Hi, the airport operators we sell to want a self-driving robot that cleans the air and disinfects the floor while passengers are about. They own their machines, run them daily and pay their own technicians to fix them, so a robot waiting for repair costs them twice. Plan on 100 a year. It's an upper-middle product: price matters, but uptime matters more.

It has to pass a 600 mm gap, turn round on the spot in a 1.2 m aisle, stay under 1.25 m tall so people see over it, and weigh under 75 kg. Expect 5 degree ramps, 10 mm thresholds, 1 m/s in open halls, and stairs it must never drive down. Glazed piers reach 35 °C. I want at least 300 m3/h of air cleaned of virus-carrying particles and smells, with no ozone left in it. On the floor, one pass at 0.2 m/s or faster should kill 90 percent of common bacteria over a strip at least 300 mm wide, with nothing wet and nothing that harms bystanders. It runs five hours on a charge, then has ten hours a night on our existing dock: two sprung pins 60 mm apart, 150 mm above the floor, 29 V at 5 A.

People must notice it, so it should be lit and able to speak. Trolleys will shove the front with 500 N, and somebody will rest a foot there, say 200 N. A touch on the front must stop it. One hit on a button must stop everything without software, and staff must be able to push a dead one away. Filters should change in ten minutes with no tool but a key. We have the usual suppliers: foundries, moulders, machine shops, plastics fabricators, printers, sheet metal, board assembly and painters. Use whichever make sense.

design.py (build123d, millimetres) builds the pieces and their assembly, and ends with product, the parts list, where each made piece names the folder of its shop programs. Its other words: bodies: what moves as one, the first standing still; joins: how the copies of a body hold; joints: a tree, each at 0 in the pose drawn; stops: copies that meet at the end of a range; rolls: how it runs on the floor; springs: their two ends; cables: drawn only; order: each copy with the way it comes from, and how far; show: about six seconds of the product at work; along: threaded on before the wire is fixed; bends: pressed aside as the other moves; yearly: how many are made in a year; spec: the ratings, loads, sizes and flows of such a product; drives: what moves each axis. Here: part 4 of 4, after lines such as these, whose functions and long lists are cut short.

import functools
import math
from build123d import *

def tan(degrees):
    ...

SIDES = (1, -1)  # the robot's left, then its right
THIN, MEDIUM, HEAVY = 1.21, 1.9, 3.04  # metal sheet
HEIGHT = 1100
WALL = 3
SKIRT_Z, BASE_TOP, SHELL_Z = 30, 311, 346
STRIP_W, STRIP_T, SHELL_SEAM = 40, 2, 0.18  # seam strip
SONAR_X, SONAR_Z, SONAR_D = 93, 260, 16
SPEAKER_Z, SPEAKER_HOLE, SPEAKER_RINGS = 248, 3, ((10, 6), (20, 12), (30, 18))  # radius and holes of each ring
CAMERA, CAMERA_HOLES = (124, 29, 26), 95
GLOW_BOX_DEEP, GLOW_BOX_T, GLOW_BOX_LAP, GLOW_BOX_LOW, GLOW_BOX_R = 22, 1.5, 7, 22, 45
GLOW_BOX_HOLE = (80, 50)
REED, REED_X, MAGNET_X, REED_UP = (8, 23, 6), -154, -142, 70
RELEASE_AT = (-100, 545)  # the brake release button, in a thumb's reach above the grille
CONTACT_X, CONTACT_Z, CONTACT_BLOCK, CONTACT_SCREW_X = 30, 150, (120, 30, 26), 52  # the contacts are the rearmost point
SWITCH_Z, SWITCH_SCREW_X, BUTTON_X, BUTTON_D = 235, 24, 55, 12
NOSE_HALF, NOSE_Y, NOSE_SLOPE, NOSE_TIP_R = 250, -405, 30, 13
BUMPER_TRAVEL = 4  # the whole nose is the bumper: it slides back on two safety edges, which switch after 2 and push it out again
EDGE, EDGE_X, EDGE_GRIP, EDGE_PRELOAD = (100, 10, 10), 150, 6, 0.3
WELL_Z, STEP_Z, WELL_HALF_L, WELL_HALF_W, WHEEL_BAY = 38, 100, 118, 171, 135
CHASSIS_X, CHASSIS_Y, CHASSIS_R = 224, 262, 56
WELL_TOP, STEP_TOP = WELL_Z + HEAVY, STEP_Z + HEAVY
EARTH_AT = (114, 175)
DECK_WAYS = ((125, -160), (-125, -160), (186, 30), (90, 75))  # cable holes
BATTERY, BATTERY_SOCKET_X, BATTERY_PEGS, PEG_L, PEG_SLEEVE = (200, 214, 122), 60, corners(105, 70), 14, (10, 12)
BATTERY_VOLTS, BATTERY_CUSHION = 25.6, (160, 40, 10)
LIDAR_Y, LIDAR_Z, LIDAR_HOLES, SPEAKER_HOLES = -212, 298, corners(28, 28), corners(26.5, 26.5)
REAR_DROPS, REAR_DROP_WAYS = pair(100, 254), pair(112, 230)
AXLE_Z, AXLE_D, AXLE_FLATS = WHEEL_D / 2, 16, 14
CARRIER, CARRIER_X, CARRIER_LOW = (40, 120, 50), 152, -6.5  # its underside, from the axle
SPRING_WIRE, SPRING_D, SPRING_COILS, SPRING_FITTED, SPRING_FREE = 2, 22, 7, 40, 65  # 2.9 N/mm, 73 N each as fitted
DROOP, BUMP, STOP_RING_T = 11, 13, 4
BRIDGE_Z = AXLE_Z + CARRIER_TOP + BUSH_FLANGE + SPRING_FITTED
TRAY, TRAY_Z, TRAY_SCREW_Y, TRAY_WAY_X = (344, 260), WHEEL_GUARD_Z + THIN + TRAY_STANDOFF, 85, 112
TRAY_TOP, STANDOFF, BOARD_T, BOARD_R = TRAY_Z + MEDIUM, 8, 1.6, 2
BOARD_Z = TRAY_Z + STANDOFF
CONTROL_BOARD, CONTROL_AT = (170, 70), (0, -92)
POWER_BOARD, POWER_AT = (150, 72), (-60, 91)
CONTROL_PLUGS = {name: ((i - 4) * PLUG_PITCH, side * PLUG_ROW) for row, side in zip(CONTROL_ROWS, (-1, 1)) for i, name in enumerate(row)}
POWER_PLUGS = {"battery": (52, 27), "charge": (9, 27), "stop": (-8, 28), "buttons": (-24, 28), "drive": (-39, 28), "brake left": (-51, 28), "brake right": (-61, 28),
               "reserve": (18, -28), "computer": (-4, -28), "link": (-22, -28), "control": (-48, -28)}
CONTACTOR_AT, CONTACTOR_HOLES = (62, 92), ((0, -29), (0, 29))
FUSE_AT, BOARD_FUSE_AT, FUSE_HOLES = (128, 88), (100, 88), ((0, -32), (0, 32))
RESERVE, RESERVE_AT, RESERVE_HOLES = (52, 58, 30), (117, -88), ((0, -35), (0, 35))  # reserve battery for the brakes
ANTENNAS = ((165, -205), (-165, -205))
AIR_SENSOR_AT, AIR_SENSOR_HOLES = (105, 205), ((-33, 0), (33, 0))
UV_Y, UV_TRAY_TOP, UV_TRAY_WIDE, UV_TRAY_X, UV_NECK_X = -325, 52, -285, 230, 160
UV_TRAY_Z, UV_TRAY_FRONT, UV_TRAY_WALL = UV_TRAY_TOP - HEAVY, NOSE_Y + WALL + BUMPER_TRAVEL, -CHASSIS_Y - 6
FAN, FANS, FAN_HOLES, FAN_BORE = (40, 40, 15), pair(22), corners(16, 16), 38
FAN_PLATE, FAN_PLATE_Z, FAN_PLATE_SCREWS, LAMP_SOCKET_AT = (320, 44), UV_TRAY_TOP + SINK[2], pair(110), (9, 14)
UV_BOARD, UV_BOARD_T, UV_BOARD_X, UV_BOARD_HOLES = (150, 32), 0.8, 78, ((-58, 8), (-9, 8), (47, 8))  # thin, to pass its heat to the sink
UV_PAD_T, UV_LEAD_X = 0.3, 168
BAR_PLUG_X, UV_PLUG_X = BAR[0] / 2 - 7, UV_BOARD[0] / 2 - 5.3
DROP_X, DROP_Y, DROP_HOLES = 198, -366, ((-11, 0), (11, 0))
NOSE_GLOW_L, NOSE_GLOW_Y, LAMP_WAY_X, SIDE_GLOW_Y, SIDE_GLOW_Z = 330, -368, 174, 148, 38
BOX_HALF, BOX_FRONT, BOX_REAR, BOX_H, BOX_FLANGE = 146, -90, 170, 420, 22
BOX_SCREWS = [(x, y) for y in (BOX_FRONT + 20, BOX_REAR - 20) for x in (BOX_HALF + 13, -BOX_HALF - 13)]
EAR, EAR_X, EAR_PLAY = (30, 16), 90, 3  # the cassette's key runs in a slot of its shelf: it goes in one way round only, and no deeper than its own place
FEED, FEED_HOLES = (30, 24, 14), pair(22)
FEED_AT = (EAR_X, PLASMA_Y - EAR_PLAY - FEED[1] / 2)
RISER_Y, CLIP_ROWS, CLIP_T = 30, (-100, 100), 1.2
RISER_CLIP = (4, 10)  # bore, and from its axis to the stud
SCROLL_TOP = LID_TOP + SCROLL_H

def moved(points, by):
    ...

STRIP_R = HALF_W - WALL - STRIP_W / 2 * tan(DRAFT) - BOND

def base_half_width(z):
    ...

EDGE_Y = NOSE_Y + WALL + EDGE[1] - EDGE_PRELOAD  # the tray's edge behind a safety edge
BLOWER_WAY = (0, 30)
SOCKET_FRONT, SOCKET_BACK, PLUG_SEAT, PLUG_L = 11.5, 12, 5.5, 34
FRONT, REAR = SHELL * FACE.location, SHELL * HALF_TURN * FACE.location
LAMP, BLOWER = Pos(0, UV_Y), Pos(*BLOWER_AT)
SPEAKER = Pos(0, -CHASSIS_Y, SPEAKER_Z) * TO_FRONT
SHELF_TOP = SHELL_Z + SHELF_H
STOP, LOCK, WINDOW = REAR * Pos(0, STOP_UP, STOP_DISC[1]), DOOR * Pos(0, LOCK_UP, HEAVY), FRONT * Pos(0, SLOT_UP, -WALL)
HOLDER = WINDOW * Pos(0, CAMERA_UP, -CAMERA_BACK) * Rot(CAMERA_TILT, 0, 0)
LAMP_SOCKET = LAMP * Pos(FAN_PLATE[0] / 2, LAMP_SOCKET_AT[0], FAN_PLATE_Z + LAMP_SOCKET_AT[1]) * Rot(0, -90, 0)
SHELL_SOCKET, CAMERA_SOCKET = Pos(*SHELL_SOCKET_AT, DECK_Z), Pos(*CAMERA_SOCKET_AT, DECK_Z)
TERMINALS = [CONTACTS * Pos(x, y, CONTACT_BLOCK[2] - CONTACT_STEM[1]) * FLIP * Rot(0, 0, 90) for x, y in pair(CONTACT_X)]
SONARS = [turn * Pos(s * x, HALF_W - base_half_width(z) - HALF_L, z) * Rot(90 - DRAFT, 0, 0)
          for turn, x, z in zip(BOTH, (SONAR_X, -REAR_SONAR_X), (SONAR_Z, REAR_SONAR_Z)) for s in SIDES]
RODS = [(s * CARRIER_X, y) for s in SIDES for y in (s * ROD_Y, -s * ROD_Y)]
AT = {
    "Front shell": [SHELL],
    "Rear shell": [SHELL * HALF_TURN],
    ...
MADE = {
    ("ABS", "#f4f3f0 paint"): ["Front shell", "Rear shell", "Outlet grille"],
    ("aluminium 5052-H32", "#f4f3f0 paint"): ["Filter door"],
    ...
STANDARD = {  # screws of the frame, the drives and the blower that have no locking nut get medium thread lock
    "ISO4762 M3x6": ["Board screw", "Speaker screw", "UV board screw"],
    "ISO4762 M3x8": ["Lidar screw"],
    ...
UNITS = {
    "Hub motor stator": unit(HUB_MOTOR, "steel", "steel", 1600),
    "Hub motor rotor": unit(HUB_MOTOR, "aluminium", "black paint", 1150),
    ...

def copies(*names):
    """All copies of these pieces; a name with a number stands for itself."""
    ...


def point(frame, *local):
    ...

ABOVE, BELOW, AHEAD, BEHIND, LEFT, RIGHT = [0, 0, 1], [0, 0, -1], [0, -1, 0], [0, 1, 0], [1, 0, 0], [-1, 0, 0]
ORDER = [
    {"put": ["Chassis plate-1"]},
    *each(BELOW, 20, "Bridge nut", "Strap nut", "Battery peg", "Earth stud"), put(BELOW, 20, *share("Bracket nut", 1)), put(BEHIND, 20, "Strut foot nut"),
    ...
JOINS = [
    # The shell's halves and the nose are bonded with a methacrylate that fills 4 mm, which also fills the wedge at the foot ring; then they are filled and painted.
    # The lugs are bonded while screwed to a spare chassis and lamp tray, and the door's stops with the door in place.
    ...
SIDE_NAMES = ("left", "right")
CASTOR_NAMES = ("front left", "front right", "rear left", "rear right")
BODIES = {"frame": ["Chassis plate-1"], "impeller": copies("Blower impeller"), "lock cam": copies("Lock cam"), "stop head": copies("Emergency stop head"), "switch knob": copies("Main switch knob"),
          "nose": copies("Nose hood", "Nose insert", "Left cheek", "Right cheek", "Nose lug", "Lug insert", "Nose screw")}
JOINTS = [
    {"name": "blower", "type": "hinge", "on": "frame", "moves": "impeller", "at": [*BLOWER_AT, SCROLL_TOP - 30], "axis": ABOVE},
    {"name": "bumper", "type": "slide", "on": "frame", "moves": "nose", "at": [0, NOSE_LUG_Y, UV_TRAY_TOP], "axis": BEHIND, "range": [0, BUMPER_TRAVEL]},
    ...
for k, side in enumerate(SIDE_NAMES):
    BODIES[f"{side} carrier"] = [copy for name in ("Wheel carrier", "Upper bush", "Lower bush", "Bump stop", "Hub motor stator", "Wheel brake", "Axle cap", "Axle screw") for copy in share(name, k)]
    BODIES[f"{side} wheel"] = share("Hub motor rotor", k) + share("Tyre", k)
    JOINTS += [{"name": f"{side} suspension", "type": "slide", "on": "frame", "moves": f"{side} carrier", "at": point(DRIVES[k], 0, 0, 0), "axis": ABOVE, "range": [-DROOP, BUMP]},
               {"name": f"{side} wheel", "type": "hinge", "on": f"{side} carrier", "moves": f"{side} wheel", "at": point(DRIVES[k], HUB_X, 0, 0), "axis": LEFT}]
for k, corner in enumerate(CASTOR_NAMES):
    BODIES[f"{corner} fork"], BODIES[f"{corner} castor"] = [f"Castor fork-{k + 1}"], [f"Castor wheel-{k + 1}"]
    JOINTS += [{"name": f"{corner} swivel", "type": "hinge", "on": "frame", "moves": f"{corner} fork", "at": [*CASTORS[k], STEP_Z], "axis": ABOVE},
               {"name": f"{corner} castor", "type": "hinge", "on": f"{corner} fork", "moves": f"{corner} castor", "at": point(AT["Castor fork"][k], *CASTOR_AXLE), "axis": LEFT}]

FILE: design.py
# Rails
#   25.6 V, 40 A peak: battery > main fuse 40 A > main switch > contactor > motor driver (2 x 15 A) > the two hub motors, with their Hall and encoder cores.
#     These leads, and the one that ties the frame to the battery's minus, are 6 mm2.
#   25.6 V, 10 A: main switch > board fuse 20 A > 2.5 mm2 > power board (fuse 15 A) > control board > through a 0.75 A fuse, the five glow strips (0.3 A).
#   25.6 V safe, 8 A: relay on the power board > control board > blower (3.5 A, with PWM and speed cores), UV boards and their fans (3.2 A, switched on the plus side and read back), plasma cassette (0.5 A).
#     The reset button pulls the relay in, and it holds itself through the first NC contact of the stop button: letting the stop button out starts nothing.
#     The safe rail precharges the motor driver. Through the second NC contact and the controller's switch it feeds the contactor's coil and both brakes (1 A),
#     so the stop button cuts drives, blower, UV and plasma without software, and the brakes close. The release button opens them while it is held, to push the robot.
#     When the main battery is flat, that button feeds the brakes (0.8 A) from the reserve battery, which the power board charges through a diode and a resistor.
#     The door's reed cuts the plasma without software. The controller cuts it when the blower's speed signal fails, and the UV when the lamp is hot.
#     At a safety edge, a drop sensor that loses the floor, or a silent computer, the controller itself drops the contactor, the brakes and the UV.
#   12 V, 2 A: converter on the power board > computer > lidar and depth camera (USB), speaker, antennas, serial link to the control board, CAN to the motor driver and the battery.
#   5 V, 1.5 A: converter on the control board > its controller, LED bars, ultrasonic, drop and air sensors, safety edges, door switch.
#   29 V, 5 A from the dock: charging contacts > fuse and diodes on the power board > battery. The controller reads the dock's voltage, and keeps the drives off on charge.
# Speeds: 1 m/s only over floor that the camera has seen, 0.4 m/s on the drop sensors alone (down a ramp it stops in 100 of their 200 lead), 0.25 m/s at the castors in a turn on the spot, 0.25 m/s with the lamp lit, 0.2 m/s in reverse.
# On each board, plugs for unlike jobs differ in family or in pins. The boards are lacquered.
# A cable of several cores is drawn as one; most ring terminals, and the in-line plugs and service loops at the covers and the rear bracket, are left out


def cable(d, colour, *route, moving=None):
    """A cable along a route whose corners are rounded to 3.2 diameters; its first point may ride on a moving body."""
    route = [Vector(p) for p in route]
    ways = [(b - a).normalized() for a, b in zip(route, route[1:])]
    through = [(route[0], ways[0])]
    for corner, before, after in zip(route[1:], ways, ways[1:]):
        reach = max(3.2 * d * tan(before.get_angle(after) / 2), d)
        through += [(corner - before * reach, before), (corner + after * reach, after)]
    through.append((route[-1], ways[-1]))
    bodies = [moving or "frame"] + ["frame"] * (len(through) - 1)
    return {"d": d, "finish": f"{colour} rubber", "through": [[body, [round(v, 2) for v in p], [round(v, 4) for v in w]] for body, (p, w) in zip(bodies, through)]}


def rising(plugs, at, name, z):
    x, y = moved([plugs[name]], at)[0]
    return [(x, y, BOARD_Z + BOARD_T), (x, y, z)]


def control(name, z):
    """From a plug of the control board up to height z."""
    return rising(CONTROL_PLUGS, CONTROL_AT, name, z)


def power(name, z):
    return rising(POWER_PLUGS, POWER_AT, name, z)


def through_deck(k, dx, dy, low, high):
    x, y = DECK_WAYS[k]
    return [(x + dx, y + dy, low), (x + dx, y + dy, high)]


def stud(x, y, top, z):
    """From height z down onto a terminal whose top stands so far above the tray."""
    return [(x, y, z), (x, y, TRAY_TOP + top)]


def riser():
    """Up the left side of the air unit, through its clips, and out round the lid."""
    x = BOX_HALF + THIN + CLIP_T + RISER_CLIP[0] / 2
    return [(x, RISER_Y, 425), (x, RISER_Y, 690), (180, RISER_Y, 740), (180, RISER_Y, 880)]


def from_deck_plug(socket):
    return [point(socket, 0, 0, PLUG_SEAT + PLUG_L + z) for z in (0, 20)]


def to_deck_socket(socket, z):
    x, y, back = point(socket, 0, 0, -SOCKET_BACK)
    return [(x, y, z), (x, y, back)]


def up_the_shell(side):
    """Along the seam strip, through its clips."""
    x = side * (STRIP_R - STRIP_T - 6.5)
    return [(side * 215, 120, 385), (x, 0, 385), (x, 0, 860)]


def in_nose(side, z):
    """From the lamp's socket to above the left duct, or behind the heat sink, at height z, to the right one."""
    start = [point(LAMP_SOCKET, 0, 0, -SOCKET_BACK - k) for k in (0, 24)]
    return start if side > 0 else [*start, (196, -288, LAMP_LEAD_Z), (150, -288, z), (-150, -288, z), (-196, -288, LAMP_LEAD_Z)]


def bar_end(k, side, y=0):
    return [point(AT["LED bar"][k], side * BAR_PLUG_X, y, z) for z in (BOARD_T, 17)]


CONTACTOR_IN, CONTACTOR_OUT = ((CONTACTOR_AT[0] + s * 10, CONTACTOR_AT[1], 58) for s in (-1, 1))
FUSE_IN, FUSE_OUT, BOARD_FUSE_IN, BOARD_FUSE_OUT = ((x, y + s * 15, 22) for x, y in (FUSE_AT, BOARD_FUSE_AT) for s in SIDES)
DRIVER_PLUS, DRIVER_MINUS, DRIVER_CAN = (20, 35, 37), (0, 35, 37), (-30, -35, 37)

POLE_Y, POLE_Z, SWITCH_POLE_Y, PORT_X, PORT_Z = BATTERY[1] / 2 + 12, WELL_TOP + 99, CHASSIS_Y - MEDIUM - 44, 79, SHELL_Z + 22
EDGE_LEAD, OVER_DUCT, LAMP_LEAD_Z = (EDGE_Y + 3, UV_TRAY_TOP + 2), (-356, 84), FAN_PLATE_Z + LAMP_SOCKET_AT[1]
CABLES = [
    cable(5, "red", *[(BATTERY_SOCKET_X + 15, y, POLE_Z) for y in (POLE_Y, 152)], (FUSE_AT[0], 152, POLE_Z + 20), (FUSE_AT[0], 152, 290), *stud(*FUSE_IN, 290)),
    cable(5, "red", *stud(*FUSE_OUT, 300)[::-1], (90, 150, 300), (10, 180, SWITCH_Z), (10, SWITCH_POLE_Y, SWITCH_Z)),
    cable(5, "red", (-10, SWITCH_POLE_Y, SWITCH_Z), (-10, 175, SWITCH_Z), (10, 140, 316), *stud(*CONTACTOR_IN, 316)),
    cable(5, "red", *stud(*CONTACTOR_OUT, 313)[::-1], *stud(*DRIVER_PLUS, 313)),
    cable(5, "black", *[(BATTERY_SOCKET_X - 15, y, POLE_Z) for y in (POLE_Y, 152)], (25, 152, 304), *stud(*DRIVER_MINUS, 304)),
    cable(3, "blue", *[(BATTERY_SOCKET_X, y, POLE_Z) for y in (POLE_Y, 165)], (-20, 165, 200), (-20, 150, 295), *stud(*DRIVER_CAN, 295)),
    cable(5, "red", *stud(CONTACTOR_IN[0] + 2, *CONTACTOR_IN[1:], 320)[::-1], *stud(*BOARD_FUSE_IN, 320)),
    cable(3.6, "red", *stud(*BOARD_FUSE_OUT, 307)[::-1], *power("battery", 307)[::-1]),
    cable(3.6, "black", *stud(DRIVER_MINUS[0] - 4, *DRIVER_MINUS[1:], 298)[::-1], *power("battery", 298)[::-1]),
    cable(5, "green", *stud(DRIVER_MINUS[0] + 4, *DRIVER_MINUS[1:], 292)[::-1], (25, 140, 292), (EARTH_AT[0], 205, 220), (EARTH_AT[0], 205, STEP_TOP + 3), (EARTH_AT[0], EARTH_AT[1] + 3, STEP_TOP + 3)),  # frame to minus
    cable(3, "green", (*EARTH_AT, STEP_TOP + 7), (*EARTH_AT, 200), (170, 150, 290), *through_deck(2, 3, 3, 290, 365), (BOX_SCREWS[2][0] + 20, BOX_SCREWS[2][1], SHELL_Z + 4), (BOX_SCREWS[2][0] + 3, BOX_SCREWS[2][1], SHELL_Z + 4)),  # filter box to frame
    *[cable(3, colour, *[point(terminal, x, 0, 2) for x in (11, 36)], (s * CONTACT_X, 190, CONTACT_Z + 36), (-40 + 4 * s, 160, 282 + 3 * s), *power("charge", 282 + 3 * s)[::-1])
      for s, terminal, colour in zip(SIDES, TERMINALS, ("red", "black"))],
    cable(2.5, "grey", *power("buttons", 276), (BUTTON_X, 170, 274), *[(BUTTON_X, CHASSIS_Y - y, SWITCH_Z) for y in (60, 19)]),
    cable(2.5, "grey", *from_deck_plug(SHELL_SOCKET), *up_the_shell(1), (150, 60, 925), *[point(REAR, *RELEASE_AT, z) for z in (-60, -19)]),  # brake release; below the deck it runs with the stop button's cores
    cable(2.5, "red", *power("reserve", 310), *stud(RESERVE_AT[0], RESERVE_AT[1] - 7, RESERVE[2], 310)),
    cable(3, "grey", *power("drive", 289), (22, 92, 289), (22, 92, 265), (CONTACTOR_AT[0] - 22, 92, 265)),
    cable(2, "orange", *power("drive", 310), *stud(*CONTACTOR_OUT, 310)),  # precharge
    cable(4, "yellow", *power("stop", 305), *to_deck_socket(SHELL_SOCKET, 305)),
    cable(4, "white", *control("shell", 300), (165, -60, 300), (165, 120, 300), *to_deck_socket(SHELL_SOCKET, 300)),
    cable(4, "yellow", *from_deck_plug(SHELL_SOCKET), *up_the_shell(1), (150, 60, 925), point(STOP, -40, 0, -85), point(STOP, 0, 0, -85), point(STOP, 0, 0, -47)),
    cable(4, "white", *from_deck_plug(SHELL_SOCKET), (205, 120, 395), (205, -100, 392), (128, -170, 392),
          point(FRONT, *GLOW_BOX_HOLE, -50), point(FRONT, *GLOW_BOX_HOLE, -WALL - GLOW_BOX_DEEP + 17), *bar_end(0, -1)[::-1]),
    *[cable(1.4, colour, *bar_end(k, 1, y), *bar_end(k + 1, -1, y)[::-1]) for k in range(4) for y, colour in ((-2, "red"), (0, "white"), (2, "black"))],
    cable(3, "grey", *from_deck_plug(SHELL_SOCKET), point(REAR, REED_X, REED_UP, -30), point(REAR, REED_X, REED_UP, -WALL - REED[2])),
    cable(4, "black", *from_deck_plug(CAMERA_SOCKET), *up_the_shell(-1), (-150, -60, 925), point(HOLDER, 0, 0, -75), point(HOLDER, 0, 0, -CAMERA[2])),
    cable(4, "black", *to_deck_socket(CAMERA_SOCKET, 312)[::-1], (-165, -100, 312), *through_deck(1, -3, -3, 312, PORT_Z), (-105, -190, PORT_Z), (-PORT_X, -190, PORT_Z)),
    cable(6, "grey", *power("control", 290), *control("power", 290)[::-1]),
    cable(3, "grey", *power("link", 283), *control("link", 283)[::-1]),
    cable(4, "black", *power("computer", 296), *through_deck(0, -3, 3, 296, PORT_Z), (PORT_X, -157, PORT_Z)),
    cable(3, "grey", *control("serial", 285), *through_deck(1, 3, 3, 285, PORT_Z), (-PORT_X, -157, PORT_Z)),
    cable(3, "blue", *stud(*DRIVER_CAN, 300)[::-1], *through_deck(1, -3, 3, 300, PORT_Z), (-100, -142, PORT_Z), (-PORT_X, -142, PORT_Z)),
    cable(4, "black", (0, LIDAR_Y + 38.5, LIDAR_Z + 8), (0, -145, LIDAR_Z + 8), *through_deck(1, 3, -3, LIDAR_Z + 8, PORT_Z), (-98, -175, PORT_Z), (-PORT_X, -175, PORT_Z)),
    cable(3, "black", point(SPEAKER, 0, 0, -33), (0, -200, SPEAKER_Z), *through_deck(0, -3, -3, SPEAKER_Z, PORT_Z), (98, -172, PORT_Z), (PORT_X, -172, PORT_Z)),
    *[cable(2, "black", (x - s * 9, y, SHELL_Z + 8), (s * 125, y, SHELL_Z + 8), (s * 100, -183, PORT_Z), (s * PORT_X, -183, PORT_Z)) for s, (x, y) in zip(SIDES, ANTENNAS)],
    cable(3, "grey", *control("air", 280), *through_deck(2, -4, 1, 280, 372), (182, 90, SHELL_Z + 15), (182, AIR_SENSOR_AT[1] - 19, SHELL_Z + 15), (AIR_SENSOR_AT[0] + 30, AIR_SENSOR_AT[1] - 19, SHELL_Z + 15)),
    cable(3, "orange", *control("plasma", 322), *through_deck(3, 0, 0, 322, SHELF_TOP - 9), (EAR_X, FEED_AT[1] - FEED[1] / 2, SHELF_TOP - 9)),
    cable(4, "black", *control("blower", 286), *through_deck(2, 2, -3, 286, 385), *riser(), point(BLOWER, *BLOWER_WAY, 880), point(BLOWER, *BLOWER_WAY, SCROLL_TOP)),
    cable(6, "violet", *control("nose", 275), (70, -165, 275), (70, -165, 113), (70, -275, 113), *[point(LAMP_SOCKET, 0, 0, z) for z in (90, PLUG_SEAT + PLUG_L)]),
    cable(2, "blue", *in_nose(1, 0), (196, *OVER_DUCT), *[(LAMP_WAY_X, NOSE_GLOW_Y + 1.5, z) for z in (74, UV_TRAY_Z - 4)], (NOSE_GLOW_L / 2, NOSE_GLOW_Y, UV_TRAY_Z - 3)),
    cable(2, "orange", *in_nose(1, 0), (209, *OVER_DUCT), (209, *EDGE_LEAD), (EDGE_X + EDGE[0] / 2, *EDGE_LEAD)),
    cable(2, "orange", *[(s * (EDGE_X - EDGE[0] / 2), *EDGE_LEAD) for s in SIDES]),
    *[cable(2, "red", *in_nose(-1, 70)[:-2], (x + 30, -288, 70), (x, -288, FAN_PLATE_Z + 9), (x, UV_Y + FAN[1] / 2, FAN_PLATE_Z + 9)) for x, _ in FANS],
]
for k, (s, side) in enumerate(zip(SIDES, SIDE_NAMES)):
    glow_x, (drop_x, drop_y), (way_x, way_y) = s * (base_half_width(SIDE_GLOW_Z) - WALL - 2.5), REAR_DROPS[k], REAR_DROP_WAYS[k]
    wheel = [(s * (CARRIER_X - 22), 0, AXLE_Z), (s * 108, 0, AXLE_Z), (s * 108, 0, 113), (s * 114, 26, 140), (s * TRAY_WAY_X, 0, 175)]
    lamp = UV_TRAY_TOP - UV_PAD_T - UV_BOARD_T - 1.4
    CABLES += [
        cable(6, "black", *wheel, (s * TRAY_WAY_X, 0, TRAY_TOP + 23), (s * 67, 0, TRAY_TOP + 20), moving=f"{side} carrier"),
        cable(2, "orange", *[(x, y - 3, z) for x, y, z in wheel], (s * TRAY_WAY_X, -3, 278), (-111, 40, 278), *power(f"brake {side}", 278)[::-1], moving=f"{side} carrier"),
        cable(3, "black", *control(f"sonar front {side}", 270), (s * SONAR_X, -200, SONAR_Z), point(SONARS[k], 0, 0, -24)),
        cable(3, "black", *control(f"sonar rear {side}", 292), (s * 150, -20, 292), (s * 150, 175, 292), *[point(SONARS[2 + k], 0, 0, z) for z in (-55, -24)]),
        cable(2.5, "violet", *in_nose(s, 62), (s * 196, -340, LAMP_LEAD_Z), (s * UV_LEAD_X, UV_Y, LAMP_LEAD_Z), (s * UV_LEAD_X, UV_Y, lamp), (s * (UV_BOARD_X + UV_PLUG_X), UV_Y, lamp)),
        cable(2, "grey", *in_nose(s, 66), (s * 196, *OVER_DUCT), *[(s * LAMP_WAY_X, NOSE_GLOW_Y - 1.5, z) for z in (72, 39)], *[(s * x, -383, 39) for x in (LAMP_WAY_X, DROP_X)], (s * DROP_X, DROP_Y - 5.5, 39)),
        cable(2, "grey", *control(f"drop rear {side}", 277), (s * 160, -60, 277), (s * 160, 170, 277), (way_x, way_y, 160), (way_x, way_y, STEP_Z - 9), (drop_x + s * 3, drop_y - 5.5, STEP_Z - 9)),
        *[cable(2, "blue", *control(f"glow {end} {side}", z), (s * 222, y, z), (glow_x, y, 80), (glow_x, y, SIDE_GLOW_Z + 5)) for end, y, z in (("front", -110, 273), ("rear", 110, 271))],
        *[cable(2, "grey", *control(f"drop rear {side}", 277), (s * 160, -60, 277), (s * 160, e * 110, 277), (s * 203, e * 126, 277), (s * 203, e * 126, STEP_Z - 9), (s * 212.5, e * 150, STEP_Z - 9))
          for e in SIDES],  # the side drop sensors share the rear one's plug
    ]

product = {
    "name": "Self-driving air and floor disinfection robot",
    "yearly": 100,
    "pieces": {
        **{name: {"folder": name.lower().replace(" ", "_"), "material": material, "finish": finish} for (material, finish), names in MADE.items() for name in names},
        **{name: {"bought": size} for size, names in STANDARD.items() for name in names},
        **UNITS,
    },
    "bodies": BODIES,
    "joins": JOINS,
    "joints": JOINTS,
    "stops": [stop for k, side in enumerate(SIDE_NAMES) for stop in (
        {"joint": f"{side} suspension", "at": BUMP, "between": [f"Bump stop-{k + 1}", f"Suspension bridge-{k + 1}"]},
        {"joint": f"{side} suspension", "at": -DROOP, "between": [f"Lower bush-{2 * k + 1}", f"Stop ring-{2 * k + 1}"]})]
    + [{"joint": "bumper", "at": 0, "between": ["Nose screw-1", "Lamp tray-1"]}, {"joint": "bumper", "at": BUMPER_TRAVEL, "between": ["Nose hood-1", "Lamp tray-1"]}],
    "bends": [[edge, "Nose hood-1"] for edge in copies("Safety edge")],
    "springs": [{"copy": f"Suspension spring-{k + 1}", "from": [f"{SIDE_NAMES[k // 2]} carrier", [*rod, BRIDGE_Z - SPRING_FITTED]], "to": ["frame", [*rod, BRIDGE_Z]]} for k, rod in enumerate(RODS)],
    "drives": [*({"joint": f"{side} wheel", "by": [f"Hub motor stator-{k + 1}", f"Hub motor rotor-{k + 1}"], "rated": 5, "peak": 12, "speed": 675, "brake": True} for k, side in enumerate(SIDE_NAMES)),
               {"joint": "blower", "by": ["Blower motor-1", "Blower impeller-1"], "rated": 0.2, "peak": 0.3, "speed": 20400}],
    "rolls": {"along": AHEAD, "wheels": [[f"{side} wheel", f"Tyre-{k + 1}"] for k, side in enumerate(SIDE_NAMES)] + [[f"{corner} castor", f"Castor wheel-{k + 1}"] for k, corner in enumerate(CASTOR_NAMES)]},
    "cables": CABLES,
    "order": ORDER,
    "show": [
        {"light": True, "move": {"blower": 540}, "seconds": 0.5},
        {"move": {"roll": 400, "blower": 2160}, "seconds": 1.6, "steady": True},
        *[{"move": {"roll": roll, "blower": turn, **{f"{side} suspension": lift for side in SIDE_NAMES}}, "seconds": 0.3, "steady": True} for roll, turn, lift in ((475, 2430, 10), (550, 2700, 0))],
        {"move": {"roll": 560, "blower": 2970, "bumper": BUMPER_TRAVEL}, "seconds": 0.3},
        {"move": {"blower": 3690, "bumper": 0, **{f"{corner} swivel": 180 for corner in CASTOR_NAMES}}, "seconds": 0.8, "steady": True},
        {"move": {"roll": 120, "blower": 5670}, "seconds": 2.2, "steady": True},
    ],
    # 180 W is a shift's mean; with the blower at full speed and the lamp lit it takes 260 W, for 3.5 hours
    "spec": {"size": [2 * NOSE_HALF, None, HEIGHT], "grams": 60000, "volts": BATTERY_VOLTS, "watts": 180, "run_hours": 5},
}
